We sell pool care products under our own brand and have them made under contract. Our customers want a cordless robotic pool cleaner that they can drop in, leave alone and lift out.

1. Volume: 20,000 a year.
2. It cleans the floor, walls and waterline of a private pool of up to 120 m² and 3 m deep on one charge.
3. It runs 1.7 hours at full power and three hours in a gentler mode. Rated input is 65 W at 25.2 V.
4. It charges in under four hours from the 29.4 V, 2 A charger that we already sell.
5. It is no larger than 420 mm long, 420 mm wide and 280 mm high, and weighs at most 9 kg dry.
6. It moves at least 10 m³ of water an hour, holds at least 3 litres of debris and catches silt down to 20 micron. The owner empties it without turning it over.
7. It is lifted by hand or by a pole's hook. The lifting point carries 170 N, with the machine full of water, and the debris container's handle carries 50 N. Most of the water should run out within half a minute.
8. Dry compartments meet IP68 at 3 m. The machine lives in chlorinated or salted water, and lies in the sun in air of up to 55 °C.
9. A 12 mm test finger must not reach moving blades. The motors stop by themselves out of the water.
10. The owner can renew filters and scrubbing surfaces without dismantling the machine.
11. The body is blue, with a black and pale stripe mark on each flank that cannot wear off.

The maker is a contract manufacturer of household appliances. It works in plastics, rubber, sheet metal, castings, machined and pressed parts and electronics, and has the usual suppliers of motors, batteries, seals and fasteners.

# The design

**1. What the water asks for**

- Pressure at 3 m is 1000 × 9.81 × 3 = 29 kPa. I design for 30 kPa.
- I aim at 11.5 m³/h, or 3.2 l/s. Through a 60 mm outlet that is 1.13 m/s, and the jet presses the robot down with 1000 × 0.0032 × 1.13 = 3.6 N.
- This small force must hold the robot on a wall, so its weight under water has to be 1.5 N; floats and ballast now leave 2 to 3 N.
- On the pool's edge it weighs 78 N, and its tracks must still be able to skid round.

**2. A flooded hull with one small dry box**

Sealing the whole front of the hull would enclose about 5.5 litres. The dry box's outline is 196 × 86 × 145 mm, or 2.4 litres. The extra 3 litres would lift 3 kg and need 3.5 kg of steel to sink them, which takes an 8 kg machine past 9 kg. So the hull floods, and only battery, motors and board stay dry.

The pack lies lowest, with the two drive motors end to end above it. The pump motor hangs from the cover, close above them. Two foam floats high up and two steel bars of 0.15 kg on the floor set weight and balance.

**3. Staying on the wall**

- Two driven wheels lose. The jet stands 26 mm ahead of the middle of a 200 mm wheelbase, so they would carry only 126 / 200 = 63% of it, or 2.3 N. Four driven wheels need more drives. A track on each side uses the full 3.6 N and steers by speed difference.
- The tracks are TPU, 36 mm wide. Two rows of teeth, half a pitch apart, leave a gap for a ridge on each wheel, which guides the track both ways.
- Wheel centres are fixed. The track is made 0.65% short, which gives about 20 N of tension without a tensioner.

**4. One ring gear for wheel and brush**

Each front wheel has 66 internal teeth of module 2. One 17-tooth pinion drives it and a second takes power off for the brush. A separate brush motor would add another shaft seal.

- Needed at each wheel: skidding on land, 78 × 0.6 / 2 × 0.076 = 1.8 N m; brush, allowing 0.3 N m, 0.3 × 66 / 17 = 1.2 N m. Together 3.0 N m.
- Given: a 1 N m gear motor through 3.88:1 gives 3.4 N m after losses.
- At a 7 N m stall the teeth carry 7 / 0.066 = 106 N. Bending is 106 / (10 × 2 × 0.30) = 18 MPa, which acetal, yielding at about 65 MPa, bears for short spells.
- The motor pinion runs in an HDPE bush in the chassis and floats on two flats of the shaft, so gear load and misalignment stay off the lip seal. Mean bush pressure is 55 / (16 × 11.2) = 0.3 MPa, higher at the outer edge because the teeth overhang.
- At 21.7 rpm the track runs 68 × 7.02 mm a turn, or 10.4 m/min. The brush turns at 84 rpm, so its fins sweep faster than the robot travels.

Each brush half wears five TPE fin rings. Their ends hook into a slot in the drum, so a worn ring is peeled off in place.

**5. Dirt in below, clean water out above**

- The 170 × 24 mm floor slot draws at 0.8 m/s. A scraper behind it ends 1 mm above the floor.
- A flap shuts the basket when the flow stops. The basket holds about 3.8 litres above and beside its throat, has 180 micron mesh and lifts out under a lid.
- A flat fine filter of the same frame would have 0.045 m². Sixty-two pleats give 0.19 m², so water passes at 17 mm/s, not 71. The medium is 10 micron polyester.
- A foam strip under a rib of the lid closes the filter's top edge. Foam pads, 1 mm thick, on both flanks of each hinge arm close the slots beside it. Tape doesn't hold on acetal, so the arms are PBT-GF30 and turn on acetal brackets.
- The four-bladed screw is 58 mm across, with 0.8 to 1 mm of tip clearance over most of its height. In use the motor takes 1.8 A, or 45 W, and gives about 34 W at its shaft. At 30% efficiency that leaves 34 × 0.3 / 0.0032 = 3.2 kPa for filters and passages, an estimate to be tested.
- Between the duct's legs stand 21 bars, tied at their feet by a ring, so that no finger reaches the screw from below. They leave 23 cm² open, and the slit under the ring 18 more, against 28 in the outlet; what they cost in flow has to be tested.

**6. Keeping 3 m of water out**

- Only three rotating shafts leave the box. Each has a ball bearing and a lip seal in a housing of its own. A 2.5 mm O-ring in a 2 mm gap is squeezed by 20%.
- The cover's gasket is 2.6 mm high in a 2 mm groove, a squeeze of 23%. Outside pressure shuts the cover. Its 14 screws squeeze the gasket, and also hold the cover against pressure from inside until the vent opens at 0.3 bar: 0.03 × 201 × 91 / 14 = 39 N each.
- The cover is weakest at the vent's seat, 2 mm thick. Taken as a free strip it sees 22 / 0.67 = 33 MPa, and more at the edge of its 12.2 mm hole, which must be worked out, so it needs a pressure test.
- The pump motor loses an estimated 11 W. Through 4.4 mm of plastic that takes 11 × 0.0044 / (0.3 × 0.0015), over 100 K. The pump's housing is therefore die-cast aluminium, painted with epoxy. The drives' housings are PBT-GF30.

**7. Lifting 170 N of robot and water**

A handle on the lid would hang the load on hinge and latch. I put a 110 mm finger pocket behind the visor instead, so the robot hangs nose up and drains through its rear flaps. Two side flaps drain the pump's chamber, so that little water runs back through the fine filter.

The visor is screwed to the shell and, by two tabs, to bosses on the chassis. If the tabs take everything, a bare boss bends at 85 × 8.75 / 23 = 32 MPa, too near ABS's limit. A rib ties each boss to the flange above it.

**8. Battery and electronics**

The 29.4 V charger means seven cells in series. Two in parallel give 4.6 Ah, or 116 Wh. A latch circuit switches the whole rail, and two stainless probes detect water. Four sealed M8 plugs, each with its own pins or key, join the upper body to the box. No lead crosses a moving joint.

**9. Making 20,000 a year**

- Injection moulding forms nearly everything, with draft on deep walls and ribs, and slides where side openings, cross holes and catches need them. Outer covers are ASA for the sun, the visor PC, the chassis and filter frames ABS, the dry box PC-ABS, the wheels PP-GF30, and bushes and pinions acetal or HDPE.
- Silicone is moulded for gasket, flaps and socket collar. Meshes and foam strips are die cut.
- Few of the made pieces are metal: cast pump housing, turned brush axle, sawn ballast, stamped scraper clamp, headed probes and coiled latch spring.
- The flank stripes are two colours of ASA, one pushed through the other and welded, with no paint to wear.
- Bought: motors, pack, bearings, seals, plugs, vent, button, charging socket, ultrasonic sensors, filter medium, screws.

**10. Assembly**

1. Build each motor with housing, bearing and O-ring; fit its lip seal last.
2. Fit board, probes, sockets, pump and impeller to the box cover.
3. Fit battery and drives to the box, plug in the leads, close it and test for leaks through the vent. Add the duct.
4. Fit flaps, scraper, ballast and front float to the chassis, then sealed unit, fine filter and basket.
5. Build the top with visor, lid and latch. Plug in its four leads while it is held above, then screw it down.
6. Add brushes, pinions and axle, then grip panel and fascia, then wheels, tracks, discs and side covers.

**11. Service**

- Owner: lift out basket and fine filter, hose the tub, change fin rings.
- Workshop: battery, board and motors.

**12. Check against the brief**

| Need | Verdict |
|---|---|
| 20,000 a year | Not shown; ten fin rings a machine make 200,000 a year, so cavities and cycle times must be worked out |
| 120 m² | To be tested; 10.4 × 0.258 × 102 min = 274 m² in single passes without overlap. A square pool, 3 m deep throughout, has 120 + 44 × 3 = 252 m² of floor and walls, so the route must be planned for little overlap |
| Walls and waterline | Missed for now; without intake suction, a 3 N weight needs a friction of 3 / 3.6 = 0.83. At the 0.6 taken for skidding, which a wet wall may not give, the jet holds only 3.6 × 0.6 = 2.2 N, and at 10 m³/h 3.6 × (10 / 11.5)² × 0.6 = 1.6 N, so floats and ballast must be trimmed to a weight of 1.5 N, and the balance worked out anew. At the waterline each 10 cm³ that emerges adds 0.1 N, so the nose's rise must be worked out too |
| 1.7 h and 3 h | To be tested; 116 / 65 = 1.78 h, and 3 h allows 39 W |
| 65 W | Missed by estimate; the motors' 2.6 A in use is 65.5 W before the electronics, and all three at their rated load draw 3.4 A, or 86 W, so the controller must cap the pump's power |
| Charge under 4 h | To be tested; 4.6 / 2 = 2.3 h plus the taper |
| Size | Met: about 366 × 378 × 252 mm, of 420 × 420 × 280 |
| Mass | Met: 8 kg of 9 |
| 10 m³/h | To be tested; aimed at 11.5 |
| 3 litres | Met: about 3.8 |
| 20 micron silt | To be tested; the medium is 10 micron. Gaps of 0.5 and 0.9 mm beside each hinge arm, some 100 mm² in all, would let up to 0.6 × 100 × 2.5 / 1000 = 0.15 l/s past it at the pump's 3.2 kPa, or 5%, so foam pads close them. Slits over and under the arms, some 30 mm², still pass up to 0.045 l/s, or 1.4% |
| Emptied upright | Met for the basket, which lifts out; still open for silt in the tub |
| 170 N and 50 N | To be tested; the pocket's mouth is about 18 mm deep, so the size of the pole's hook must be asked of the buyer |
| Draining | To be tested |
| IP68 at 3 m | To be tested on every unit for leaks, on samples for pressure |
| 55 °C, sun, pool water | Open for the battery: common lithium-ion cells may be charged only up to 45 °C and stored up to 60 °C, which sun and 55 °C air can pass, so it needs cells rated higher. The rest is to be tested |
| Test finger | Met: grille openings are about 8 mm, under the finger's 12. With the lid open and the fine filter out, a finger would fit into the 28 mm under the duct, where only the dry probes would stop the pump. The fixed guard there leaves gaps under 8 mm, and a slit of 10 mm that lies 20 mm below the blades |
| Stops out of water | To be tested; the probes stop the motors once the hull has drained below them, but a wet film may bridge them, so their threshold must be worked out |
| Owner's renewals | Met: filters lift out, fin rings peel off |
| Colours | Met: solid ASA, no paint |

These changes aren't in the model yet: it lacks the cells rated for more heat and the cap on the pump's power, and its floats and ballast still leave a weight of 2 to 3 N under water. Their new sizes and places need the weight and balance of a whole machine, measured under water.

Still open: at a stall a track pulls 7 / 0.076 = 92 N, its slack run goes loose, and only the teeth in wrap hold it; if they skip, the drives' current limit must come down. Silt that drops off the fine filter stays in the tub until it is hosed out over the floor slot's 17 mm rim; if that takes tipping, the rim must be lower. A trade-off that I accept: the owner cannot change the battery.

design.py (build123d, millimetres) builds the pieces and their assembly, and ends with product, the parts list, where each made piece names the folder of its shop programs. Its other words: bodies: what moves as one, the first standing still; joins: how the copies of a body hold; joints: a tree, each at 0 in the pose drawn; after: joints that move first; holds_by: the pair that keeps a setting, or hand, or load; stops: copies that meet at the end of a range; couples: gears, screws, belts and cables; springs: their two ends; cables: drawn only; order: each copy with the way it comes from, and how far; show: about six seconds of the product at work; comes_out: pulls right out; limbs: a latch, tab or flap that bends as part of its piece; yearly: how many are made in a year; spec: the ratings, loads, sizes and flows of such a product; drives: what moves each axis. Part 1 of 4:

FILE: design.py
"""Cordless tracked pool cleaner. x across (its left at +x), front at -y, origin on the floor between the axles."""
import functools
import math

from build123d import *


WALL = 2.5  # covers
SEAM = 0.5  # gap between two covers
DRAFT = 1
FINE_DRAFT = 0.6  # ribs, seats and deep walls
COVE = 1.5  # inside corners of the mouldings that bear load
SHUT_OFF = 3.5  # edges along which the halves of a mould shut on each other
SIDES = (1, -1)  # left, right
UP, DOWN, AHEAD, BACK, OUT, IN = (0, 0, 1), (0, 0, -1), (0, -1, 0), (0, 1, 0), (1, 0, 0), (-1, 0, 0)

# Self-tapping screws: clearance hole, pilot hole, boss
BIG_HOLE, BIG_PILOT, BIG_BOSS = 4.6, 3.3, 8.4  # 4.2 mm
SMALL_HOLE, SMALL_PILOT, SMALL_BOSS = 3.3, 2.3, 6.2  # 2.9 mm

# Axes
AXLE_Y, AXLE_Z = 100, 83
MODULE, RING_TEETH, PINION_TEETH = 2, 66, 17
PINION_OFFSET = MODULE * (RING_TEETH - PINION_TEETH) / 2
BRUSH_ANGLE = 45  # below the front axle's level
BRUSH_Y = -AXLE_Y - PINION_OFFSET * math.cos(math.radians(BRUSH_ANGLE))
BRUSH_Z = AXLE_Z - PINION_OFFSET * math.sin(math.radians(BRUSH_ANGLE))
MOTOR_Y = -AXLE_Y + PINION_OFFSET
PUMP_Y = -26
HINGE_Y, HINGE_Z, LID_SWING = -20, 213, 102  # well past its balance, so that the lid stays open

# Head: its plan at the shoulder, and its profile as (how far out from the plan, z, radius of the blend)
HEAD_PLAN = dict(half=147, front=168.5, rear=170, bow=450, front_bow=348, front_corner=62, rear_corner=56)
DECK_Z = 231
HEAD_PROFILE = [(11, 161, 0), (0, 211, 3), (-6, 221, 4), (-32, DECK_Z, 80), (-52, DECK_Z, 0)]
FENDER_PLAN = dict(half=158, front=260, rear=179, bow=3000, front_corner=44, rear_corner=44)
FENDER_Z, FENDER_TOP, FENDER_W = 175, 190, 17
CROWN_Z, CROWN_HALF, CROWN_FRONT, CROWN_REAR, CROWN_SLOPE = 237, 84, 97, 140, 13  # raised middle of the top
WAIST_Y, WAIST_Z, WAIST_RISE, WAIST_STEP = -92, 186, 4.3, 0.8  # the crease along the side; the lid's edge lies on it
VISOR_LEAN, KNEE_Z, KNEE_LEAN = 25, 219, 3  # seam between visor and shell
LID_Y, LID_LEAN, LID_GAP = 38, 23, 1  # seam between shell and lid, where it meets the crease
DISH_X, DISH_Y, DISH_D, DISH_FLOOR_D, DISH_Z = 102, -51, 42, 28, 226
OUTLET_D, OUTLET_TOP_D, OUTLET_BORE, OUTLET_H = 80, 71, 60, 7.5
INSERT_CORNERS = [(-52, 193.5), (19, 198.5), (24, 209.5), (-61, 208.5)]  # (y, z) of the striped side insert
INSERT_BARS = [(-53, 18.5, 205), (-50, 4, 200.9)]  # from y, to y, z
INSERT_BAR_H, INSERT_RIM, INSERT_PROUD = 2.1, 0.9, 1.2
FACET_CORNERS, FACET_PEAK = [(-91, 178), (-47, 178), (-64, 210)], (-80, 181.5, 1.5)  # the crease ahead of the insert; its peak lies in the fender
PINHOLE_X, PINHOLE_Y, PINHOLE_D = -126, -46, 2.5  # beside the button
AIR_SLOT_X, AIR_SLOT_Y, AIR_SLOT_L, AIR_SLOT_W = 22, 110, 16, 5  # wide enough for the air to leave when they are wet
LIP_Y = 26.3  # rear edge of the lip under the lid's front seam

# Visor, symbol strip and sensor pod
VISOR_Z, VISOR_FACE_Y, BRIM_Z = 170.5, -166, 210  # lower edge of its face, in the middle
VISOR_BOW, VISOR_RAKE = 560, 4  # the face is bowed in plan and leans back under the brim
STRIP_INSET = 9
BRIM_HOLE_X, BRIM_HOLE_Z, BRIM_HOLE_D = (-100, 0, 100), 215.5, 3
POD_X, POD_Z, POD_W, POD_H, POD_HEAD_H, POD_RIM, POD_RIM_H = -32, 190.5, 100, 32, 36, 2.4, 0.7
POD_FACE_Y = -168  # a shallow pad: 3.5 proud of the visor at its head, and just behind the brim's crest
POD_SEAT_Y, POD_PLAY = -155.5, 0.2  # the rest of it is let into the visor
POD_DEPTH, POD_GATE_X = POD_SEAT_Y - POD_FACE_Y, POD_W / 2 - 1.2
EYE_X, EYE_D = (-66, -40), 21
RANGER_X, RANGER_SIZE, POD_SCREW_PITCH = -6.5, (16, 26, 3), 25  # the ranging module lies between the pod's screws
POD_LEAD_Z, POD_LEAD_HOLE = 199, 11.5  # lead and screws lie over the finger pocket, and the plug passes the hole
POCKET_HALF, POCKET_Z, POCKET_T, GRIP_TAB_W = 55, 190, 2.2, 28  # finger pocket behind the visor's face

# Fascia: sections round the front axle as (angle up from ahead, radius in the middle, half width of the flat, half width, radius at the edge)
FASCIA_ROWS = [(-3, 81, 126, 143, 78), (14, 83, 124, 143, 79.5), (30, 87, 122, 143, 82.5), (45, 94, 122, 146.5, 87), (60, 101.5, 128, 153, 89.5), (77, 105.5, 137, 157, 89.5)]
FASCIA_SCREW_X, FASCIA_SCREW_Z, FASCIA_WELL_D = 116, 111, 9
HORN_TAB_X, HORN_TAB_TOP_X, HORN_TAB_H = (153.7, 155.4), (152.8, 153.9), 4.5  # a tab holds the tip of each horn over the tracks: its faces at foot and top
HORN_TAB_L, HORN_RIB_L, HORN_LEAD_IN, HORN_PLAY = 6, 25, 0.5, 0.2  # behind and ahead of the shell's edge
ARCH_HALF, ARCH_Z, ARCH_FLAT = 135, 103, 75  # opening over the brush
TRIM_Z, TRIM_TOP_Z, TRIM_LOW_X, TRIM_SLOPE, TRIM_CORNER, TRIM_W = 123, 169, 82, 47, 22, 3.5
TRIM_BACK_Y, TRIM_FLOOR_Y, TRIM_KNEE = -146, -161, (-153, 134)  # its rear edge: at the tips, along the floor, and (y, z) between them
GRIP_Y, GRIP_SCREW_X, GRIP_SCREW_Z = -132.5, (-97, 0, 97), 162  # the screws' seats
GRIP_WALL_Y, GRIP_WELL_D, GRIP_LOW_X, GRIP_SLOPE = -134.5, 9, 88, 55  # back wall and side walls of the recess
GRIP_SLOT_HALF, GRIP_SLOT_Z, GRIP_LOW_Z = 43.5, 135.5, 120  # the slot between the two steps is open below
GRIP_STEP_Y, GRIP_STEP_Z, GRIP_STEP_CORNER, GRIP_STEP_EDGE = -141, 138.5, 8, 4

# Tracks, wheels and side covers
TRACK_X, TRACK_W = 146, 36
LUGS, LUG_H, LUG_BEVEL, TRACK_T, TRACK_TOOTH_H = 62, 5.6, 2.5, 3.3, 2.8
TRACK_TEETH, WHEEL_TEETH = 125, 68  # stretched on, both have a pitch of 7.02 along the middle of the band
TRACK_GRIP, TRACK_SHORT = 0.2, 1.1  # the track is so much smaller than the wheels, and so much shorter at each end; a stretch of 0.65% gives it about 20 N of tension
TRACK_R, TRACK_END = AXLE_Z - LUG_H - TRACK_T, AXLE_Y - TRACK_SHORT
WHEEL_R, WHEEL_TOOTH_H = TRACK_R + TRACK_GRIP, 3
RIDGE_X, RIDGE_W, RIDGE_PLAY = TRACK_X + TRACK_W / 2, 3, 0.6  # a ridge on each wheel runs in a gap of the track's teeth and guides it both ways
DISC_D, DISC_FLAT_D, DISC_X, DISC_H = 148, 124, 182.5, 6.5
COVER_X, COVER_RIM_X, COVER_HALF_L, COVER_Z, COVER_ARC_R = 188, 183, 66, (10, 153), 76.5
VENT_TOP_Z, VENT_BEAD, VENT_DEPTH = 53, 3.5, 1.6  # a sunk arch, whose flanks follow the wheels behind a bead
VENT_GROOVES, VENT_SLOTS, VENT_PITCH, VENT_W, VENT_GROOVE_DEPTH = 8, 6, 11, 2, 1  # the middle grooves go through, as drain slots

# Brushes
BRUSH_X, BRUSH_L, BRUSH_D, FINS, FIN_PARTS = 6, 123, 97.6, 20, 5  # the tracks carry the robot; each fin wipes the floor as it passes under the axle
DRUM_D, SKIN_T, SKIN_GRIP, FIN_GAP = 66, 2.5, 0.8, 1.2
INNER_RING_D, OUTER_RING_D = 78, 84
FLOOD_D, FLOOD_R, FLOOD_ANGLES = 8, 23, (30, 60)  # in each quarter of end rings and web: the drums fill and drain
CHANNEL_MOUTH, CHANNEL_HALF, CHANNEL_LIP_R, CHANNEL_FLOOR_R, SKIN_SEAM = 3.2, 4.9, 29.5, 26.4, 0.8  # the drum's T-slot

# Chassis
TUB_X, TUB_FLOOR_Z, TUB_FLOOR_T, TUB_TOP_Z, TUB_T = 136, 14, 3, FENDER_Z, 2.4
TUB_FRONT_Y, TUB_REAR_Y, TUB_REAR_R, HOOD_R = -120, 170, 45, 53
CHEEK_R, CHEEK_TOP_R, CHEEK_X = 78, 73, 142.5
FLOOR_Z = TUB_FLOOR_Z + TUB_FLOOR_T
LUG_X, LUG_Y, LUG_T = 140.3, (-74, 52, 122), 2.5  # screws into the shell; a 6 mm driver passes between wall and wheels
STUB_D, STUB_END_X, STUB_SEAT_D, STUB_SEAT_X, STUB_KEY = 24, 165, 36, 140, 5
JOURNAL_D, JOURNAL_PLAY, JOURNAL_END_X = 16, 0.3, 143  # plain bearings of the pinions
SLEEVE_D, SLEEVE_X, SLEEVE_FLANGE_D, SLEEVE_FLANGE_T, SLEEVE_KEY, SLEEVE_PLAY = 20, 133.4, 26, 1.6, 2.6, 0.2  # their bushes
CLIP_Y, CLIP_Z, CLIP_W, CLIP_T, CLIP_BARB = 34.5, (AXLE_Z - 62, AXLE_Z + 62), 7, 2.2, 1.2  # side cover clips
POST_Y, POST_Z, POST_D, POST_SOCKET_L = 20, 138, 10, 20  # the two posts that carry a side cover
BARB = 0.7
INTAKE_Y, INTAKE_W, INTAKE_L, INTAKE_TOP_Z = 72, 170, 24, 34
DRAIN_X, DRAIN_Z, DRAIN_W, DRAIN_H, DRAIN_PLUG_Z, DRAIN_PLUG_PITCH = 62, 78, 84, 24, 99, 34
SIDE_DRAIN_Y = -15  # the pump's chamber drains by flaps of its own, and not backward through the fine filter
SCRAPER_Y, SCRAPER_W, SCRAPER_T, SCRAPER_SCREW_X = 108, 240, 2, (-105, -35, 35, 105)
SUPPORT_Z, SUPPORT_SCREW_X, SUPPORT_Y = 108, (-9, 9), -131.5  # centre support of the brush axle
FASCIA_SEAT_Y = -153

# Wheel hubs and gears
WHEEL_X, WEB_X, WEB_T, HUB_END_X = 143.5, 160, 3, 165.5
BUSH_D, BUSH_PLAY, RETAINER_D, RETAINER_T = 30, 0.5, 40, 3
GEAR_X, GEAR_W, BACKLASH = 145, 10, 0.4
SPOKES, WINDOW_IN_R, WINDOW_OUT_R, SPOKE_W = 4, 28, 58, 16
AXLE_D, AXLE_HALF, AXLE_CHAMFER, AXLE_CLIP_X, AXLE_GROOVE_D, AXLE_GROOVE_W = 8, 158.3, 0.6, 155.7, 6, 0.8  # grooves for DIN 6799 clips, clear of the pinions' teeth
DRIVE_HEX, DRIVE_HEX_X = 13, 116

# Dry box
BOX_HALF, BOX_FRONT_Y, BOX_REAR_Y, BOX_CORNER, BOX_T = 98, -79, 7, 8, 3.8
BOX_Z, BOX_TOP_Z, BOX_FLANGE, BOX_FLANGE_T, BOX_COVER_T = 18.4, 163.5, 13, 4, 3.5
BOX_FOOT_X, BOX_FOOT_Y, BOX_FOOT_H = 104, (-62, -10), 17
GASKET_OFFSET, GASKET_W, GASKET_H, GROOVE_W, GROOVE_DEPTH = 2.5, 2.6, 2.6, 4, 2
BOX_SCREW_OFFSET, BOX_SCREW_X, BOX_SCREW_Y, BOX_BOSS_H, BOX_PAD_H = 8, (-80, -40, 0, 40, 80), (-61, -11), 7, 2.5
PORT_D, PORT_SEAL_D, PORT_SEAL_DEPTH, PORT_COLLAR_D, PORT_H = 44, 48, 3.2, 52, 10  # seats of the three seal housings
PORT_SCREW_R, HOUSING_FLANGE_T, HOUSING_DEPTH = 28.5, 3, 14
MOTOR_FACE_X = 94
MOTOR_PILOT_D, MOTOR_PILOT_H, MOTOR_PCD, SHAFT_D, SHAFT_FLAT = 22, 2.5, 28, 8, 7
BEARING_D, BEARING_W, BEARING_Z, SEAL_W, SEAL_Z = 16, 5, 2.8, 7, 9.7  # along the shaft from the motor's face
GEARBOX_D, GEARBOX_L, DRIVE_CAN_L, ENCODER_L, DRIVE_SHAFT_L, DRIVE_FLAT_L = 36, 33, 45, 10, 36, 18
DRIVE_FLATS, DRIVE_TAP_L, PINION_FLOAT = 6, 12, 0.35  # the pinion runs in its bush and floats on the shaft's two flats, so the box's place puts no load on the seal
PUMP_D, PUMP_L, PUMP_FLAT_Z, PUMP_THREAD_Z, PUMP_SHAFT_L = 42, 60, 34, 49, 60
PACK_W, PACK_L, PACK_H, PACK_PAD = 136, 68, 38, 2  # fourteen 18650 cells with their protection board
STRAP_Y, STRAP_SCREW_X, STRAP_Z = -17, 82, 40
BOARD_HALF, BOARD_FRONT_Y, BOARD_REAR_Y, BOARD_NOTCH, BOARD_NOTCH_Y, BOARD_Z, BOARD_T = 88, -73, -15, 24, -50, 151, 1.6
BOARD_HOLES = [(x * side, y) for side in SIDES for x, y in ((83, -68), (30, -20), (83, -28))] + [(0, -68)]
BOARD_PLUGS = {"battery": (-64, -31), "left motor": (-14.5, -67.5), "right motor": (14.5, -67.5), "pump": (-46, -27), "halls": (-44, -67),  # as the board lies, parts up
               "pod": (44, -23), "lights": (82, -39.5), "button": (70, -31), "socket": (-61, -20), "probes": (58, -21)}
PANEL_T, PANEL_RING_T = 2, 1  # the cover under a nut; a flat sealing ring as squeezed
JACK_X, JACK_Y, JACK_THREAD, JACK_FLANGE_T, JACK_TAIL = {"button": -81, "pod": -52, "lights": 52, "socket": 81}, -11, 10, 3, 15  # sealed M8 panel sockets, IEC 61076-2-104
PLUG_THREAD, PLUG_REACH, PLUG_L = 8, 6.5, 38
VALVE_X, VALVE_Y, VALVE_THREAD = 70, -44, 12  # M12 x 1.5
PROBE_X, PROBE_Y, PROBE_D, PROBE_L = (-72, -60), -46, 3, 12

# Pump
IMPELLER_D, IMPELLER_HUB_D, BLADES, BLADE_T, IMPELLER_H, BLADE_RISE = 58, 15, 4, 2, 15, 12
DUCT_Z, DUCT_TOP_Z, DUCT_FOOT_R, DUCT_FOOT_ANGLES = 195, 225.5, 47, (0, 180, 270)
GUARD_PITCH, GUARD_BAR_W, GUARD_RING_H = 15, 1.6, 2.5  # finger guard between the duct's legs: a bar every 15 degrees, with gaps under 8 mm

# Filters
BASKET_HALF, BASKET_FRONT_Y, BASKET_REAR_Y, BASKET_CORNER = 124, 43, 156, 30
BASKET_Z, BASKET_KNEE_Z, BASKET_TOP_Z, BASKET_T, BASKET_DRAFT = 24, 46, 191, 2, 1.5
THROAT_TOP_Z, FLAP_T, PLUG_HOLE_D, FLAP_PLUG_PITCH, FLAP_PLUGS = 52, 1.5, 4, 48, 4
MESH_T, MESH_LOW_Z, MESH_TOP_Z = 0.3, 56, 160
FILTER_HALF, FILTER_Y, FILTER_T, FILTER_TOP_Z, FILTER_LEAN = 126.5, 29.9, 12, 204, 0.5  # it leans forward by the draft of the fins that it lies on
FILTER_SEAL_W, FILTER_SEAL_T, FILTER_SEAL_SQUEEZE, FILTER_TAB_W, FILTER_TAB_H = 8, 5, 1.9, 60, 16.5
FILTER_PLEATS = 62  # at a pitch of 4 they give 0.19 m2 of medium, which the flow passes at 17 mm/s
FILTER_BAR_X, BULKHEAD_Y = (-72, -24, 24, 72), (FILTER_Y - 2.9, FILTER_Y - 1.5)

# Floats and ballast: flooded, the robot weighs 2 to 3 N under water; for its jet to hold it on a wall it has to be 1.5 N
BALLAST_X, BALLAST_Y, BALLAST_W, BALLAST_H, BALLAST_L, BALLAST_PITCH, BALLAST_THREAD_L = 119, -44, 15, 20, 64, 44, 9
FLOAT_HALF, LID_FLOAT_Y, LID_FLOAT_W, LID_FLOAT_L, FOAM_T = 131.5, 71, 114, 68, 12
FLOAT_Z = (90, 103)  # the front float's underside slopes over the brush's hood
BAFFLE_Y, BAFFLE_GRIP, BAFFLE_NOTCH_W, BAFFLE_LEAD_Z = (-102, -95), 0.8, 5, 221

# Lid hinge and latch
ARM_X, ARM_T, ARM_R, ARM_W, ARM_FOOT_Z, ARM_TOP_Z = 127, 3.5, 48.5, 12, 212, 221  # when the lid is shut, each arm fills its slot beside the fine filter
PIVOT_END_X = ARM_X + ARM_T + 0.3
ARM_SCREW_X, ARM_SCREW_Y = 121, (48, 78)
ARM_SEAL_Y, ARM_SEAL_T = 26, 1  # front edge and thickness of the foam pads that close the slot beside each arm
PIVOT_D, BRACKET_Z, BRACKET_SCREW_X = 6, 211.5, (98, 113)
LATCH_W, LATCH_Z, LATCH_T, LATCH_TRAVEL, LATCH_PAD_Y = 24, 210, 3, 4, 142
GUIDE_SCREW_X, GUIDE_Y, SPRING_D, SPRING_WIRE, SPRING_L, SPRING_Z = 19, 144, 7, 0.7, 16, 218
TONGUE_X, TONGUE_Y, TONGUE_Z, EAR_Y, EAR_Z = 78, -119, 213, -128, 203  # shell to strip and visor
LIGHT_Y, LIGHT_Z, LIGHT_W, LIGHT_L, LIGHT_PIN_X = -138, 217, 104, 14, (-48, 46)
LIGHT_LED_X, LIGHT_LEAD_X = (-37.5, -12.5, 12.5, 37.5), 26


# ---------------------------------------------------------------- features that many pieces share

def tan(degrees):
    return math.tan(math.radians(degrees))


def polar(radius, degrees):
    return radius * math.cos(math.radians(degrees)), radius * math.sin(math.radians(degrees))


def peg(at, way, d, length, draft=DRAFT):
    """A round boss or core pin: d across at `at`, widening by the draft along `way`."""
    plane = Plane(origin=at, z_dir=way)
    if not draft:
        return Solid.make_cylinder(d / 2, length, plane)
    return Solid.make_cone(d / 2, d / 2 + length * tan(draft), length, plane)


def pilot(at, way, d, depth):
    """The cored hole that a self-tapping screw goes into: d across a little way in, drafted."""
    return peg(at, way, d + 0.1, depth, -0.55)


def slab(x, y, z):
    """A box between two values on each axis."""
    low = [min(pair) for pair in (x, y, z)]
    return Solid.make_box(*(abs(b - a) for a, b in (x, y, z)), Plane(low))


def rib(x, y, z, way, draft=FINE_DRAFT):
    """A rib that points along `way`; it has the box's size at its tip and widens to its root."""
    spans = [sorted(pair) for pair in (x, y, z)]
    k = [abs(v) for v in way].index(1)
    root, tip = spans[k] if way[k] > 0 else spans[k][::-1]
    (a0, a1), (b0, b1) = (span for i, span in enumerate(spans) if i != k)

    def end(level, grow):
        corners = [[a0 - grow, b0 - grow], [a1 + grow, b0 - grow], [a1 + grow, b1 + grow], [a0 - grow, b1 + grow]]
        return Wire.make_polygon([(*c[:k], level, *c[k:]) for c in corners])

    return Solid.make_loft([end(root, abs(tip - root) * tan(draft)), end(tip, 0)], ruled=True)


def shifted(points, by, closed=False):
    """A polyline moved sideways, to the right of its direction. Corners are (u, v) or (u, v, blend radius)."""
    out = []
    for i, (u, v, *blend) in enumerate(points):
        ends = [(points[i - 1], points[i])] * (closed or i > 0) + [(points[i], points[(i + 1) % len(points)])] * (closed or i < len(points) - 1)
        ways = [Vector(b[0] - a[0], b[1] - a[1]).normalized() for a, b in ends]
        normal = Vector(ways[0].Y + ways[-1].Y, -ways[0].X - ways[-1].X) / (1 + ways[0].dot(ways[-1]))
        turn = math.copysign(1, ways[0].cross(ways[-1]).Z)
        out.append((u + by * normal.X, v + by * normal.Y, max(blend[0] + by * turn, 0.3) if blend and blend[0] else 0))
    return out


def blended(points, closed=False):
    """The edges of a polyline of (u, v, blend radius) corners."""
    edges, stops = [], []
    for i, (u, v, *blend) in enumerate(points):
        here = Vector(u, v)
        if not (blend and blend[0]):
            stops.append((here, None, here))
            continue
        before, after = ((Vector(*points[k % len(points)][:2]) - here).normalized() for k in (i - 1, i + 1))
        half = math.radians(before.get_angle(after)) / 2
        reach = blend[0] / math.tan(half)
        stops.append((here + before * reach, here + (before + after).normalized() * blend[0] * (1 / math.sin(half) - 1), here + after * reach))
    for i, (start, middle, end) in enumerate(stops):
        if middle is not None:
            edges.append(Edge.make_three_point_arc(start, middle, end))
        if closed or i < len(stops) - 1:
            edges.append(Edge.make_line(end, stops[(i + 1) % len(stops)][0]))
    return edges


def outline(points, grow=0):
    """A closed, anticlockwise outline of (u, v, blend radius) corners, grown all round."""
    return Wire(blended(shifted(points, grow, closed=True), closed=True))


def oblong(u, v, radius=0):
    return [(u[0], v[0], radius), (u[1], v[0], radius), (u[1], v[1], radius), (u[0], v[1], radius)]


def drafted(points, plane, start, end, draft=DRAFT, grow=0):
    """The outline on `plane`, drawn from level `start` to `end`; it narrows by the draft on the way."""
    levels = ((start, grow), (end, grow - abs(end - start) * tan(draft)))
    return Solid.make_loft([plane.offset(level) * outline(points, by) for level, by in levels], ruled=True)


ACROSS = Plane.YZ  # (y, z), level = x
FACING = Plane.XZ  # (x, z), level = -y


def plan_wire(half, front, rear, bow, front_corner, rear_corner, front_bow=None, grow=0):
    """A plan with straight sides, bowed ends and round corners, anticlockwise."""
    ends = []
    for way, reach, arc, corner in ((-1, front, front_bow or bow, front_corner), (1, rear, bow, rear_corner)):
        swing = math.degrees(math.asin((half - corner) / (arc - corner)))
        y = reach - arc + (arc - corner) * math.cos(math.radians(swing))
        spot = lambda angle, side: Vector(side * (half - corner), y) + Vector(*polar(corner + grow, 90 - side * angle))
        arcs = [(spot(90, 1), spot(45, 1), spot(swing, 1)), (spot(swing, 1), Vector(0, reach + grow), spot(swing, -1)), (spot(swing, -1), spot(45, -1), spot(90, -1))]
        ends.append([[p * way for p in arc] for arc in arcs])
    edges = []
    for arcs, others in zip(ends, ends[::-1]):
        edges += [*(Edge.make_three_point_arc(*arc) for arc in arcs), Edge.make_line(arcs[-1][-1], others[0][0])]
    return edges


def swept_body(plan, profile):
    """A closed body whose flank is the profile (out from the plan, z), run once round the plan."""
    faces = []
    for leg in plan_wire(**plan):
        out = (leg % 0).cross(Vector(UP))
        station = Plane(origin=leg @ 0, x_dir=out, z_dir=out.cross(Vector(UP)))
        for edge in profile:
            if leg.geom_type == GeomType.LINE:
                faces.append(Face.extrude(station * edge, leg @ 1 - leg @ 0))
            else:
                faces.append(Face.revolve(station * edge, math.degrees(leg.length / leg.radius), Axis(leg.arc_center, UP)))
    for end in (profile[0] @ 0, profile[-1] @ 1):
        faces.append(Face(Wire(plan_wire(**plan, grow=end.X))).moved(Pos(Z=end.Y)))
    return Solid(Shell(faces)).fix()


def beyond(at, way, reach=600):
    """All that lies on one side of a plane; `way` has no part along x."""
    plane = Plane(origin=at, x_dir=(1, 0, 0), z_dir=way)
    return Solid.make_box(2 * reach, 2 * reach, reach, Plane(plane.from_local_coords((-reach, -reach, 0)), x_dir=plane.x_dir, z_dir=plane.z_dir))


def pair(shape):
    """A feature and its mirror image on the right side."""
    return [shape, shape.mirror(Plane.YZ)]


def only(*shapes, less=()):
    """What the shapes have in common, less some others."""
    common = shapes[0]
    for shape in shapes[1:]:
        common = Compound((common & shape).solids())
    return Compound(common.cut(*less).solids()) if less else common


def united(*shapes):
    return Compound(shapes[0].fuse(*shapes[1:]).clean().solids())


# ---------------------------------------------------------------- the skin, from which the covers are cut

@functools.cache
def head(grow=0):
    return swept_body(HEAD_PLAN, blended(shifted(HEAD_PROFILE, grow)))


@functools.cache
def crown(grow=0):
    foot = CROWN_Z - DECK_Z + 3
    profile = [(CROWN_SLOPE * foot / (CROWN_Z - DECK_Z), CROWN_Z - foot, 0), (0, CROWN_Z, 8), (-8, CROWN_Z, 0)]
    plan = dict(half=CROWN_HALF - CROWN_SLOPE, front=CROWN_FRONT - CROWN_SLOPE, rear=CROWN_REAR - CROWN_SLOPE - 18, bow=250, front_corner=22, rear_corner=22)
    return swept_body(plan, blended(shifted(profile, grow)))


@functools.cache
def fender(grow=0):
    drop = FENDER_TOP - FENDER_Z
    radius = (FENDER_W ** 2 + drop ** 2) / (2 * drop)
    centre = Vector(-FENDER_W, FENDER_TOP - radius)
    low = math.degrees(math.asin((FENDER_Z + grow / 2 - centre.Y) / (radius + grow)))
    arc = Edge.make_three_point_arc(*(centre + Vector(*polar(radius + grow, a)) for a in (low, (low + 90) / 2, 90)))
    return swept_body(FENDER_PLAN, [arc, Edge.make_line(arc @ 1, arc @ 1 - Vector(5, 0))])


@functools.cache
def top(grow=0):
    """Head and crown in one."""
    return united(head(grow), crown(grow))


def waist_z(y):
    return WAIST_Z + (y - WAIST_Y) * tan(WAIST_RISE)


def over_waist(lift=0):
    return beyond((0, WAIST_Y, WAIST_Z + lift), (0, -tan(WAIST_RISE), 1))


def lid_room(lift=0, back=0):
    return only(over_waist(lift), beyond((0, LID_Y + back, waist_z(LID_Y)), (0, 1, tan(LID_LEAN))))


KNEE_Y = WAIST_Y - (KNEE_Z - WAIST_Z) * tan(VISOR_LEAN)


def visor_room(ahead=0, lean=0):
    seam = [(WAIST_Y + (WAIST_Z - 100) * tan(lean), 100), (WAIST_Y, WAIST_Z), (KNEE_Y, KNEE_Z), (KNEE_Y + 80 * tan(KNEE_LEAN), KNEE_Z + 80)]
    return drafted([(-260, 100), *((y - ahead, z) for y, z in seam), (-260, KNEE_Z + 80)], ACROSS, -220, 220, 0)


def behind_knee():
    return beyond((0, KNEE_Y, KNEE_Z), (0, 1, -tan(KNEE_LEAN)))


def plan_prism(grow, low, high):
    return Solid.extrude(Face(Wire(plan_wire(**HEAD_PLAN, grow=grow))).moved(Pos(Z=low)), (0, 0, high - low))


def side_plane():
    """The flat flank of the head on the left side: (along y, up the slope), level 0 on its outer face."""
    (low_out, low_z, _), (_, shoulder_z, _) = HEAD_PROFILE[:2]
    normal = Vector(shoulder_z - low_z, 0, low_out).normalized()
    return Plane(origin=Vector(HEAD_PLAN["half"], 0, shoulder_z) - normal.cross(Vector(BACK)) * shoulder_z, x_dir=BACK, z_dir=normal)


def insert_shape():
    return [(y, z, 2.5) for y, z in INSERT_CORNERS]


def side_facet():
    plane = side_plane()
    return Solid.make_loft([plane.offset(-0.1) * outline(FACET_CORNERS), Vertex(plane.from_local_coords(FACET_PEAK))], ruled=True)


def side_window(reach=6):
    """Cored across the robot, as its slide runs."""
    return Solid.extrude(Face(side_plane().offset(-WALL) * outline(insert_shape(), -INSERT_RIM + 0.3)), (reach, 0, 0))


def dish(side, grow=0):
    slope = math.degrees(math.atan((DISH_D - DISH_FLOOR_D) / 2 / (DECK_Z - DISH_Z)))
    return peg((side * DISH_X, DISH_Y, DISH_Z - grow), UP, DISH_FLOOR_D + grow, 14, slope)


def ledge_opening(grow=0):
    """The way out for basket, fine filter and hinge arms."""
    half, rear = BASKET_HALF + 2, BASKET_REAR_Y + 1.5
    left = [(half + 7, 0, 0), (half + 7, 116, 0), (half, 122, 0), (half, rear, BASKET_CORNER + 2)]
    return drafted(left + [(-x, y, blend) for x, y, blend in left[::-1]], Plane.XY, 180, 215, 0, grow)


def tongue_corners(side):
    return sorted((side * (TONGUE_X - 11), side * (TONGUE_X + 11)))


@functools.cache
def shell_outside():
    with BuildPart() as body:
        add(top())
        add(only(head(WAIST_STEP), less=[over_waist()]))
        add(fender())
        add(pair(side_facet()))
        add(beyond((0, 0, FENDER_Z), DOWN), mode=Mode.SUBTRACT)
        add([dish(side) for side in SIDES], mode=Mode.SUBTRACT)
        add([visor_room(lean=SHUT_OFF), lid_room()], mode=Mode.SUBTRACT)
    return body.part


@functools.cache
def shell_room():
    with BuildPart() as room:
        add([top(-WALL), fender(-WALL)])
        add([dish(side, WALL) for side in SIDES], mode=Mode.SUBTRACT)
        add(only(lid_room(-WALL), less=[ledge_opening()]), mode=Mode.SUBTRACT)  # the ledge that the lid lies on
    return room.part


def over_lip():
    """All that lies ahead of the rear edge of the lip under the lid's front seam."""
    return beyond((0, LIP_Y, 225), (0, -1, -tan(3)))


def make_upper_shell():
    with BuildPart() as shell:
        add(shell_outside())
        add(shell_room(), mode=Mode.SUBTRACT)
        posts = []
        for side in SIDES:
            for y in LUG_Y:  # screwed to the chassis from below
                height = waist_z(y) - 1 if y > LID_Y else DECK_Z
                posts.append(peg((side * LUG_X, y, TUB_TOP_Z), UP, BIG_BOSS - 0.6, height - TUB_TOP_Z, FINE_DRAFT))
            posts += [peg((side * x, HINGE_Y, BRACKET_Z + 3), UP, SMALL_BOSS, 20) for x in BRACKET_SCREW_X]
            posts.append(rib((side * (ARM_X - 3), side * (ARM_X + ARM_T + 2)), (HINGE_Y + 38, HINGE_Y + 41), (HINGE_Z + ARM_W / 2, DECK_Z), DOWN))  # the lid's stop
            bulkhead = rib((side * (ARM_X + ARM_T + 0.9), side * 160), BULKHEAD_Y, (FENDER_Z, DECK_Z), DOWN)  # keeps the water from passing the fine filter
            posts.append(only(bulkhead, less=[lid_room()]))
            posts.append(only(rib(tongue_corners(side), (KNEE_Y - 2, KNEE_Y + 2), (TONGUE_Z, DECK_Z), DOWN), behind_knee()))
        inside = united(head(-1), fender(-1))
        add([only(post, inside) for post in posts])
        lid = only(lid_room(), less=[top(-WALL - 0.15)])
        add(only(top(-1), over_lip(), slab((-130, 130), (17, 40), (215, 240)), less=[top(-WALL - 2), lid]))  # shuts the seam against the suction
        for side in SIDES:  # tongues that carry the symbol strip and the visor
            add(slab(tongue_corners(side), (EAR_Y, KNEE_Y + 1), (TONGUE_Z, TONGUE_Z + WALL)))
            add(rib(tongue_corners(side), (EAR_Y + 0.06, EAR_Y + WALL - 0.06), (EAR_Z - 5, TONGUE_Z + WALL), DOWN))
            add(peg((side * TONGUE_X, TONGUE_Y, TONGUE_Z), UP, SMALL_HOLE, WALL, 0), mode=Mode.SUBTRACT)
            slot = [(side * TONGUE_X + u * SMALL_HOLE / 2, z, r) for u, z, r in ((-1.2, EAR_Z - 6, 0), (1.2, EAR_Z - 6, 0), (1, EAR_Z + 2, 1.2), (-1, EAR_Z + 2, 1.2))]
            add(drafted(slot, FACING, -EAR_Y - 4, -EAR_Y + 1, 0), mode=Mode.SUBTRACT)
        holes = [pilot((side * LUG_X, y, TUB_TOP_Z), UP, BIG_PILOT, 38 if y < LID_Y else waist_z(y) - 2 - TUB_TOP_Z) for side in SIDES for y in LUG_Y]
        holes += [pilot((side * x, HINGE_Y, BRACKET_Z + 3), UP, SMALL_PILOT, 13.5) for side in SIDES for x in BRACKET_SCREW_X]
        holes += [peg((side * DISH_X, DISH_Y, DISH_Z - 4), UP, 16.2, 6, 0) for side in SIDES]  # socket and button
        holes += [peg((0, PUMP_Y, CROWN_Z - 4), UP, OUTLET_BORE + 2 * WALL + 0.4, 6, 0), peg((PINHOLE_X, PINHOLE_Y, DECK_Z - 10), UP, PINHOLE_D, 10, 0)]
        add(holes + pair(side_window()), mode=Mode.SUBTRACT)
    return shell.part


def latch_notch():
    return rib((-LATCH_W / 2 - 0.5, LATCH_W / 2 + 0.5), (BASKET_REAR_Y, 185), (195, LATCH_Z + LATCH_T + 1.5), UP, 3)


def make_lid():
    with BuildPart() as lid:
        add(top())
        add(top(-WALL), mode=Mode.SUBTRACT)
        add(lid_room(0.1, LID_GAP), mode=Mode.INTERSECT)
        bosses = [((side * ARM_SCREW_X, y), ARM_FOOT_Z + 3) for side in SIDES for y in ARM_SCREW_Y]
        bosses += [((side * GUIDE_SCREW_X, GUIDE_Y), LATCH_Z + LATCH_T + 0.3) for side in SIDES]
        under = [peg((*at, z), UP, SMALL_BOSS, 25) for at, z in bosses]
        seal = (FILTER_TOP_Z + FILTER_SEAL_T - FILTER_SEAL_SQUEEZE, CROWN_Z)
        under.append(rib((0.1 - FILTER_HALF, FILTER_HALF - 0.1), (FILTER_Y + 2.6, FILTER_Y + 4.2), seal, DOWN))  # presses the fine filter's seal
        under += [rib((side * 59.3, side * 60.7), (FILTER_Y + 3.4, 92), (219, CROWN_Z), DOWN) for side in SIDES]  # the air passes behind them
        for x, front in ((-9, LATCH_PAD_Y - 14), (0, LATCH_PAD_Y + LATCH_T + 0.1), (9, LATCH_PAD_Y - 14)):  # two guides and the stop of the latch
            under.append(rib((x - 0.7, x + 0.7), (front, 160), (LATCH_Z + LATCH_T + 0.3, CROWN_Z), DOWN))
        add([only(feature, top(-1)) for feature in under])
        add([only(pilot((*at, z), UP, SMALL_PILOT, 24), top(-WALL)) for at, z in bosses], mode=Mode.SUBTRACT)
        slot = oblong((AIR_SLOT_X - AIR_SLOT_L / 2, AIR_SLOT_X + AIR_SLOT_L / 2), (AIR_SLOT_Y - AIR_SLOT_W / 2, AIR_SLOT_Y + AIR_SLOT_W / 2), 2)
        add([latch_notch(), *pair(drafted(slot, Plane.XY, DECK_Z - 2, CROWN_Z + 1, 0))], mode=Mode.SUBTRACT)
    return lid.part


def visor_face(back=0):
    """All that lies behind the bowed face."""
    return peg((0, VISOR_FACE_Y + VISOR_BOW, 150), UP, 2 * (VISOR_BOW - back + (VISOR_Z - 150) * tan(VISOR_RAKE)), 75, -VISOR_RAKE)


def visor_recess(back=0):
    """The room before the face, under the brim."""
    roof = lambda y: BRIM_Z + back + (POD_SEAT_Y - y) * tan(3)
    return only(drafted([(-200, 152), (-125, 152), (-125, roof(-125)), (-200, roof(-200))], ACROSS, -170, 170, 0), less=[visor_face(back)])


SOFFIT_END_Y = GRIP_Y + 2 * WALL


def soffit_z(y):
    return VISOR_Z - (y - VISOR_FACE_Y) * tan(SHUT_OFF)


def over_soffit(lift=0):
    return beyond((0, VISOR_FACE_Y, VISOR_Z + lift), (0, tan(SHUT_OFF), 1))


def under_skirt():
    """Behind the soffit the visor's lower edge rises again, clear of the tracks"""
    low = soffit_z(SOFFIT_END_Y) + 0.5
    return drafted([(SOFFIT_END_Y, 100), (SOFFIT_END_Y + 100, 100), (SOFFIT_END_Y + 100, low + 100 * tan(SHUT_OFF)), (SOFFIT_END_Y, low)], ACROSS, -220, 220, 0)


def pod_shape():
    """It swells to a round head at its blind end."""
    lower = [(-POD_W / 2, -POD_H / 2, POD_H / 2 - 0.5), (14, -POD_H / 2, 20), (24, -POD_HEAD_H / 2, 20), (POD_W / 2, -POD_HEAD_H / 2, POD_HEAD_H / 2 - 0.5)]
    return lower + [(u, -v, blend) for u, v, blend in lower[::-1]]


POD_PLACE = Location((POD_X, POD_SEAT_Y, POD_Z), (90, 0, 0))


def pod_socket(wall=0):
    """The pocket that the pod is let into"""
    return POD_PLACE * drafted(pod_shape(), Plane.XY, -wall, POD_DEPTH + 2, -FINE_DRAFT, POD_PLAY + 0.8 * wall)


def pod_screws():
    return [(RANGER_X + way * POD_SCREW_PITCH / 2, POD_LEAD_Z) for way in (-1, 1)]


def visor_room_inside(wall=WALL):
    soffit = only(beyond((0, SOFFIT_END_Y, 0), AHEAD), less=[over_soffit(wall + 0.3)])
    return only(head(-wall), less=[visor_recess(wall), soffit, pod_socket(wall)])


def finger_pocket(front=POD_SEAT_Y + WALL):
    """Open below and behind: the soffit's edge is the lip that the fingers, or a pole's hook, go behind."""
    return only(rib((-POCKET_HALF, POCKET_HALF), (VISOR_FACE_Y, GRIP_Y + 3 * WALL), (150, POCKET_Z), AHEAD), beyond((0, front, 0), BACK))


def horn_rib(out=WALL, grow=0, end=WAIST_Y):
    """It runs along the inside of a horn of the fascia, in a groove of the visor, which holds the horn down"""
    (inner, outer), (top_inner, top_outer), high = HORN_TAB_X, HORN_TAB_TOP_X, FENDER_Z + HORN_TAB_H
    corners = [(inner, FENDER_Z), (outer + out, FENDER_Z), (top_outer + out, high), (top_inner, high)]
    return drafted(corners, FACING, HORN_RIB_L - WAIST_Y, -end, FINE_DRAFT, grow + HORN_RIB_L * tan(FINE_DRAFT))


def horn_grooves():
    return pair(horn_rib(grow=HORN_PLAY))


def make_visor():
    with BuildPart() as visor:
        add(head())
        add(visor_recess(), mode=Mode.SUBTRACT)
        add(over_soffit(), mode=Mode.INTERSECT)
        add(visor_room(SEAM), mode=Mode.INTERSECT)
        add([visor_room_inside(), under_skirt()], mode=Mode.SUBTRACT)
        add(plan_prism(-STRIP_INSET, 214, 240), mode=Mode.SUBTRACT)
        hood = rib((-POCKET_HALF - POCKET_T, POCKET_HALF + POCKET_T), (VISOR_FACE_Y, SOFFIT_END_Y), (150, POCKET_Z + POCKET_T), BACK)
        bosses = [peg((side * TONGUE_X, EAR_Y, EAR_Z), AHEAD, SMALL_BOSS, EAR_Y - VISOR_FACE_Y) for side in SIDES]
        add([only(feature, visor_face(1), over_soffit(1), less=[finger_pocket(VISOR_FACE_Y - 1)]) for feature in (hood, *bosses)])
        add([finger_pocket(), pod_socket(), *horn_grooves()], mode=Mode.SUBTRACT)
        for x in GRIP_SCREW_X[::2]:  # tabs behind the grip panel
            add(drafted(oblong((x - GRIP_TAB_W / 2, x + GRIP_TAB_W / 2), (GRIP_SCREW_Z - 6, VISOR_Z + 0.3), 2), FACING, -SOFFIT_END_Y, -GRIP_Y - WALL, 0))
        holes = [pilot((side * TONGUE_X, EAR_Y, EAR_Z), AHEAD, SMALL_PILOT, depth) for side, depth in zip(SIDES, (26.8, 25))]  # the right one ends behind the pod's pocket
        holes += [peg((x, GRIP_Y, GRIP_SCREW_Z), BACK, SMALL_HOLE, 8, 0) for x in GRIP_SCREW_X[::2]]
        holes += [peg((x, -174, BRIM_HOLE_Z), BACK, BRIM_HOLE_D, 36, 0) for x in BRIM_HOLE_X]  # let the air out
        holes += [peg((x, POD_SEAT_Y, z), BACK, SMALL_HOLE, WALL, 0) for x, z in pod_screws()]
        holes.append(peg((POD_X + POD_GATE_X, POD_SEAT_Y - 0.1, POD_Z), BACK, 2.8, 0.9, -10))  # clears the pod's gate mark
        holes.append(peg((RANGER_X, POD_SEAT_Y, POD_LEAD_Z), BACK, POD_LEAD_HOLE, WALL, 0))  # sensor lead
        add(holes, mode=Mode.SUBTRACT)
    return visor.part


def light_pocket():
    return oblong((-LIGHT_W / 2 - 1, LIGHT_W / 2 + 1), (LIGHT_Y - LIGHT_L / 2 - 1, LIGHT_Y + LIGHT_L / 2 + 1), 2)


def make_symbol_strip():
    with BuildPart() as strip:
        add(head())
        add(head(-WALL), mode=Mode.SUBTRACT)
        add(plan_prism(-STRIP_INSET - SEAM, 214, 240), mode=Mode.INTERSECT)
        add(visor_room(SEAM), mode=Mode.INTERSECT)
        pocket = only(drafted(light_pocket(), Plane.XY, LIGHT_Z - 6, DECK_Z, -DRAFT, 1.5), less=[drafted(light_pocket(), Plane.XY, LIGHT_Z - 6, DECK_Z)])
        bosses = [(side * TONGUE_X, TONGUE_Y, TONGUE_Z + WALL) for side in SIDES]
        posts = [peg(at, UP, SMALL_BOSS, 20) for at in bosses] + [peg((x, LIGHT_Y, LIGHT_Z), UP, 3.4, 20) for x in LIGHT_PIN_X]
        add([only(feature, head(-1)) for feature in (pocket, *posts)])
        add([peg((x, LIGHT_Y, LIGHT_Z - BOARD_T), UP, 1.9, BOARD_T) for x in LIGHT_PIN_X])
        add([only(pilot(at, UP, SMALL_PILOT, 20), head(-WALL)) for at in bosses], mode=Mode.SUBTRACT)
    return strip.part


POD_ROOM = POD_DEPTH - WALL


def pod_room():
    return drafted(pod_shape(), Plane.XY, 0, POD_ROOM, DRAFT, -2)


def pod_bosses():
    """The transducers' seats, then the screws' bosses."""
    return [peg((x - POD_X, 0, 4), UP, 20, POD_ROOM - 3.5, 6) for x in EYE_X] + [peg((x - POD_X, z - POD_Z, 0), UP, SMALL_BOSS, POD_ROOM + 0.5) for x, z in pod_screws()]


def make_sensor_pod():
    """A rimmed pad; its open back lies on z = 0, in the visor's pocket."""
    eyes = [(x - POD_X, 0) for x in EYE_X]
    screws = [(x - POD_X, z - POD_Z) for x, z in pod_screws()]
    with BuildPart() as pod:
        add(drafted(pod_shape(), Plane.XY, 0, POD_DEPTH))
        fillet(pod.edges().group_by(Axis.Z)[-1], 1)
        add([pod_room(), drafted(pod_shape(), Plane.XY, POD_DEPTH, POD_DEPTH - POD_RIM_H, 30, -POD_RIM)], mode=Mode.SUBTRACT)
        add(pod_bosses())
        add([peg((*at, POD_DEPTH), DOWN, 16.05, POD_DEPTH, FINE_DRAFT) for at in eyes] + [pilot((*at, 0), UP, SMALL_PILOT, POD_ROOM) for at in screws], mode=Mode.SUBTRACT)
        add([peg((*at, POD_DEPTH - 2.2), UP, EYE_D - 3, 2.2, 37) for at in eyes], mode=Mode.SUBTRACT)
    return pod.part


def fascia_sections():
    """For each row: where it stands, and its outline as a function of side, share of the edge's arc and offset."""
    last = (90, FENDER_TOP - AXLE_Z, FENDER_PLAN["half"] - FENDER_W, FENDER_PLAN["half"], FENDER_Z - AXLE_Z)
    for angle, middle, flat, half, edge in (*FASCIA_ROWS, last):
        radius = ((half - flat) ** 2 + (middle - edge) ** 2) / (2 * (middle - edge))
        swing = math.degrees(math.asin((half - flat) / radius))
        place = Location((0, WAIST_Y - SEAM if angle == 90 else -AXLE_Y, AXLE_Z), (180 - angle, 0, 0))
        yield place, lambda side, share, grow: Vector(side * flat, middle - radius) + Vector(*polar(radius + grow, 90 - side * share * swing))


def fascia_edges(spot, grow, way=1):
    return [Edge.make_three_point_arc(*(spot(way, k, grow) for k in (1, 0.5, 0))), Edge.make_line(spot(way, 0, grow), spot(-way, 0, grow)),
            Edge.make_three_point_arc(*(spot(-way, k, grow) for k in (0, 0.5, 1)))]


@functools.cache
def fascia_band(outer, inner):
    """The fascia's surface between two depths, from one fender round the front to the other."""
    return Solid.make_loft([place * Wire([*fascia_edges(spot, outer), Edge.make_line(spot(-1, 1, outer), spot(-1, 1, inner)), *fascia_edges(spot, inner, -1), Edge.make_line(spot(1, 1, inner), spot(1, 1, outer))])
                            for place, spot in fascia_sections()])


def u_shape(top_z=200):
    x = TRIM_LOW_X + (top_z - TRIM_Z) / tan(TRIM_SLOPE)
    return [(-TRIM_LOW_X, TRIM_Z, TRIM_CORNER), (TRIM_LOW_X, TRIM_Z, TRIM_CORNER), (x, top_z, 0), (-x, top_z, 0)]


def grip_opening(grow=0, draft=FINE_DRAFT):
    """It narrows toward the front by the draft."""
    return drafted(u_shape(), FACING, -TRIM_BACK_Y - 14, 200, draft, grow + 14 * tan(draft))


def brush_arch():
    with BuildPart() as arch:
        with BuildSketch(FACING.offset(150)):
            Rectangle(2 * ARCH_HALF, 2 * AXLE_Z)
            with Locations((0, AXLE_Z)):
                Rectangle(2 * ARCH_FLAT, 2 * (ARCH_Z - AXLE_Z))
                with Locations((ARCH_FLAT, 0), (-ARCH_FLAT, 0)):
                    Ellipse(ARCH_HALF - ARCH_FLAT - 0.5, ARCH_Z - AXLE_Z)
            Rectangle(400, 2 * AXLE_Z)
        extrude(amount=50)
    return arch.part


TRIM_SCREWS = [(side * 55, TRIM_Z - 8) for side in SIDES]


def behind_trim(gap=0):
    edge = [(TRIM_FLOOR_Y, 60), (TRIM_FLOOR_Y, TRIM_Z + TRIM_W + 1.5), TRIM_KNEE, (TRIM_BACK_Y, TRIM_TOP_Z), (TRIM_BACK_Y, 230)]
    return drafted([(0, 60), (0, 230), *((y + gap, z) for y, z in edge[::-1])], ACROSS, -200, 200, 0)


def fascia_wells():
    return [peg((side * FASCIA_SCREW_X, FASCIA_SEAT_Y - WALL, FASCIA_SCREW_Z), AHEAD, FASCIA_WELL_D - 0.4, 35) for side in SIDES]


def horn_tab():
    """The rib's end lies on the chassis's flange, behind the shell's fender, which holds the horn in"""
    with BuildPart() as tab:
        add(horn_rib(0, end=WAIST_Y + HORN_TAB_L))
        tip = tab.faces().sort_by(Axis.Y)[-1]
        chamfer([tip.edges().sort_by(Axis.X)[-1], tip.edges().sort_by(Axis.Z)[0]], HORN_LEAD_IN, 2 * HORN_LEAD_IN, reference=tip)
        add(horn_rib(end=WAIST_Y - SEAM))
        fillet(tab.edges().filter_by_position(Axis.Y, WAIST_Y - SEAM - 0.1, WAIST_Y).filter_by(lambda edge: edge.length > HORN_TAB_H).sort_by(Axis.X)[-2], SEAM)
        add(visor_room(SEAM), mode=Mode.SUBTRACT)
    return tab.part

def make_fascia():
    with BuildPart() as fascia:
        add(fascia_band(0, -WALL))
        wells = [(side * FASCIA_SCREW_X, FASCIA_SEAT_Y, FASCIA_SCREW_Z) for side in SIDES]
        behind = [peg(at, AHEAD, FASCIA_WELL_D + 3.4, 35) for at in wells] + [peg((x, TRIM_FLOOR_Y - WALL, z), AHEAD, SMALL_BOSS, 35) for x, z in TRIM_SCREWS]
        add([only(feature, fascia_band(-1, -14.5)) + only(feature, slab((-130, 130), (-170, -140), (100, 122))) for feature in behind])
        holes = fascia_wells() + [peg(at, AHEAD, BIG_HOLE, 4, 0) for at in wells]
        holes += [pilot((x, TRIM_FLOOR_Y - WALL, z), AHEAD, SMALL_PILOT, 10) for x, z in TRIM_SCREWS]
        add(holes, mode=Mode.SUBTRACT)
        add([grip_opening(), brush_arch()], mode=Mode.SUBTRACT)
        add(head(SEAM), mode=Mode.SUBTRACT)
        add([only(ridge, fascia_band(-0.3, -2 * WALL)) for ridge in pair(horn_rib())] + pair(horn_tab()))
    return fascia.part


def make_trim():
    with BuildPart() as trim:
        add(grip_opening(-0.2))
        add(grip_opening(-TRIM_W - 0.2, -FINE_DRAFT), mode=Mode.SUBTRACT)
        add([behind_trim(), beyond((0, 0, TRIM_TOP_Z), UP)], mode=Mode.SUBTRACT)
        add(fascia_band(16, 0.8), mode=Mode.SUBTRACT)
        add(max(trim.solids(), key=lambda solid: solid.volume), mode=Mode.REPLACE)
        for x, z in TRIM_SCREWS:
            add(drafted(oblong((x - 6, x + 6), (z - 5, TRIM_Z + 2), 1.5), FACING, -TRIM_FLOOR_Y, -TRIM_FLOOR_Y + WALL, 0))
            add(peg((x, TRIM_FLOOR_Y, z), AHEAD, SMALL_HOLE, WALL, 0), mode=Mode.SUBTRACT)
    return trim.part


def grip_steps(grow=0):
    """The two rounded blocks at the foot of the back wall; they are hollow from behind."""
    corners = [(GRIP_SLOT_HALF, GRIP_LOW_Z, GRIP_STEP_CORNER), (140, GRIP_LOW_Z, GRIP_STEP_CORNER), (140, GRIP_STEP_Z, GRIP_STEP_CORNER), (GRIP_SLOT_HALF, GRIP_STEP_Z, GRIP_STEP_EDGE + 1)]
    with BuildPart() as step:
        add(drafted(corners, FACING, -GRIP_WALL_Y - 6, -GRIP_STEP_Y - grow, 2, -grow))
        fillet(step.edges().group_by(Axis.Y)[0], GRIP_STEP_EDGE - grow)
    return pair(step.part)


def grip_tray(grow=0):
    """The room between the recess's back wall and side walls, run on above and below them."""
    flank = lambda z: GRIP_LOW_X + (z - GRIP_LOW_Z) / tan(GRIP_SLOPE)
    corners = [(-flank(70), 70), (flank(70), 70), (flank(200), 200), (-flank(200), 200)]
    return drafted(corners, FACING, -GRIP_WALL_Y - grow, 200, -SHUT_OFF, grow - 1)


def grip_hollow(grow=0):
    """The recess that the hand goes into."""
    return only(grip_tray(grow), less=grip_steps(grow))


GRIP_GATE = (0, GRIP_Y + WALL, 148)


def under_grip():
    return beyond((0, GRIP_WALL_Y + WALL, GRIP_LOW_Z + 1), (0, -tan(SHUT_OFF), -1))


def make_grip_panel():
    wells = [(x, GRIP_Y, GRIP_SCREW_Z) for x in GRIP_SCREW_X]
    with BuildPart() as panel:
        add(grip_tray(WALL))
        add(grip_hollow(), mode=Mode.SUBTRACT)
        add(grip_steps(WALL - 0.3), mode=Mode.SUBTRACT)
        slot = only(slab((-GRIP_SLOT_HALF - 10, GRIP_SLOT_HALF + 10), (GRIP_WALL_Y - 1, GRIP_WALL_Y + WALL + 1), (60, GRIP_SLOT_Z)), less=grip_steps())
        add([slot, only(under_grip(), less=grip_steps())], mode=Mode.SUBTRACT)
        add([peg((x, GRIP_Y + WALL, z), AHEAD, GRIP_WELL_D + 2, WALL, 30) for x, _, z in wells])
        add(peg(GRIP_GATE, AHEAD, 2.8, WALL, 3))  # takes the sprue
        add([peg(at, AHEAD, GRIP_WELL_D - 0.6, 3, 8) for at in wells] + [peg(at, BACK, SMALL_HOLE, WALL, 0) for at in wells], mode=Mode.SUBTRACT)
        add(behind_trim(0.3), mode=Mode.INTERSECT)
        add(over_soffit(-0.3), mode=Mode.SUBTRACT)
    return panel.part


def insert_bars(grow):
    return [oblong((start - grow, end + grow), (z - INSERT_BAR_H / 2 - grow, z + INSERT_BAR_H / 2 + grow), 0.8) for start, end, z in INSERT_BARS]


def handed(part, side):
    return part if side > 0 else part.mirror(Plane.YZ)


def side_insert(side):
    with BuildPart() as insert:
        add(drafted(insert_shape(), Plane.XY, 0, INSERT_PROUD, 20))
        add(drafted(insert_shape(), Plane.XY, 0, -WALL, DRAFT, -INSERT_RIM - 0.35))
        add([drafted(bar, Plane.XY, -WALL, INSERT_PROUD, 0) for bar in insert_bars(0.1)], mode=Mode.SUBTRACT)
    return handed(insert.part, side)


def insert_back(side):
    """Clamps the shell's wall from inside; its two bars fill the insert's slots."""
    with BuildPart() as back:
        add(drafted(insert_shape(), Plane.XY, -WALL, -WALL - 1.6, 2))
        add([drafted(bar, Plane.XY, -WALL, INSERT_PROUD + 0.4) for bar in insert_bars(0)])
    return handed(back.part, side)


def make_left_insert():
    return side_insert(1)


def make_right_insert():
    return side_insert(-1)


def make_left_insert_back():
    return insert_back(1)


def make_right_insert_back():
    return insert_back(-1)


OUTLET_BARB_Z = -WALL - 0.1
OUTLET_ARM_Y = (-13, 5.7)  # root and free end of a snap arm, which runs along the spigot


def outlet_arm_slot(reach=OUTLET_D):
    """Frees a snap arm from the ring above it."""
    root, end = OUTLET_ARM_Y
    return drafted(oblong((root, end + WALL), (OUTLET_BARB_Z, 0), 1.2), ACROSS, OUTLET_BORE / 4, reach, 0)


def make_outlet_ring():
    """Its foot lies on z = 0."""
    bore, low = OUTLET_BORE / 2, DUCT_TOP_Z + SEAM - CROWN_Z
    with BuildPart() as ring:
        with BuildSketch(Plane.XZ):
            Polygon((bore + 0.15, low), (bore + WALL - 0.2, low), (bore + WALL, 0), (bore + WALL + 0.1, 4), (OUTLET_TOP_D / 2 - 1, 4), (OUTLET_D / 2 - 2.6, 0), (OUTLET_D / 2, 0),
                    (OUTLET_D / 2 - 0.1, 1.5), (OUTLET_TOP_D / 2, OUTLET_H), (bore + 1.5, OUTLET_H), (bore + 0.2, OUTLET_H - 1.5), (bore, 0), align=None)
        revolve(axis=Axis.Z)
        with PolarLocations(0, 8, 22.5):  # the grille's vanes take the swirl out of the jet
            add(rib((4.6, bore + 1), (-0.8, 0.8), (0, 5.5), UP, DRAFT))
        add([only(peg((0, 0, 5.5), DOWN, d + 1.6, 5.5), less=[peg((0, 0, 0), UP, d - 1.8, 5.5)]) for d in (10, 27, 44)])  # gaps under 8 mm keep fingers from the impeller
        with PolarLocations(0, 2):  # two snap arms
            add(slab((bore + 1, bore + WALL + 1.4), (-3.5, 3.5), (0, 4.5)))
            add(drafted([(bore + 1, low + 1), (bore + WALL - 0.3, low + 1), (bore + WALL + 0.2 + BARB, OUTLET_BARB_Z - 1), (bore + WALL + 0.2 + BARB, OUTLET_BARB_Z), (bore + 1, OUTLET_BARB_Z)], FACING, -3, 3, 0))
            add([outlet_arm_slot(), rib((bore - 2, bore + 5), (OUTLET_ARM_Y[1] - 0.7, OUTLET_ARM_Y[1] + 0.7), (low, OUTLET_BARB_Z), UP, DRAFT)], mode=Mode.SUBTRACT)
            add(rib((-AIR_SLOT_W / 2, AIR_SLOT_W / 2), (bore - 2, bore + 5), (low, -0.5), UP, DRAFT), mode=Mode.SUBTRACT)  # lets the air out from under the roof
    return ring.part


CAP_D, CAP_H, CAP_Z, SOCKET_THREAD, SOCKET_H = 27, 19, DISH_Z + 4.5, 16, 12.5
CAP_GRIP, CAP_BEAD, CAP_BEAD_Z = 0.3, 0.4, 3.5  # the soft cap is stretched over the socket's barrel, and its bead seals in a groove there
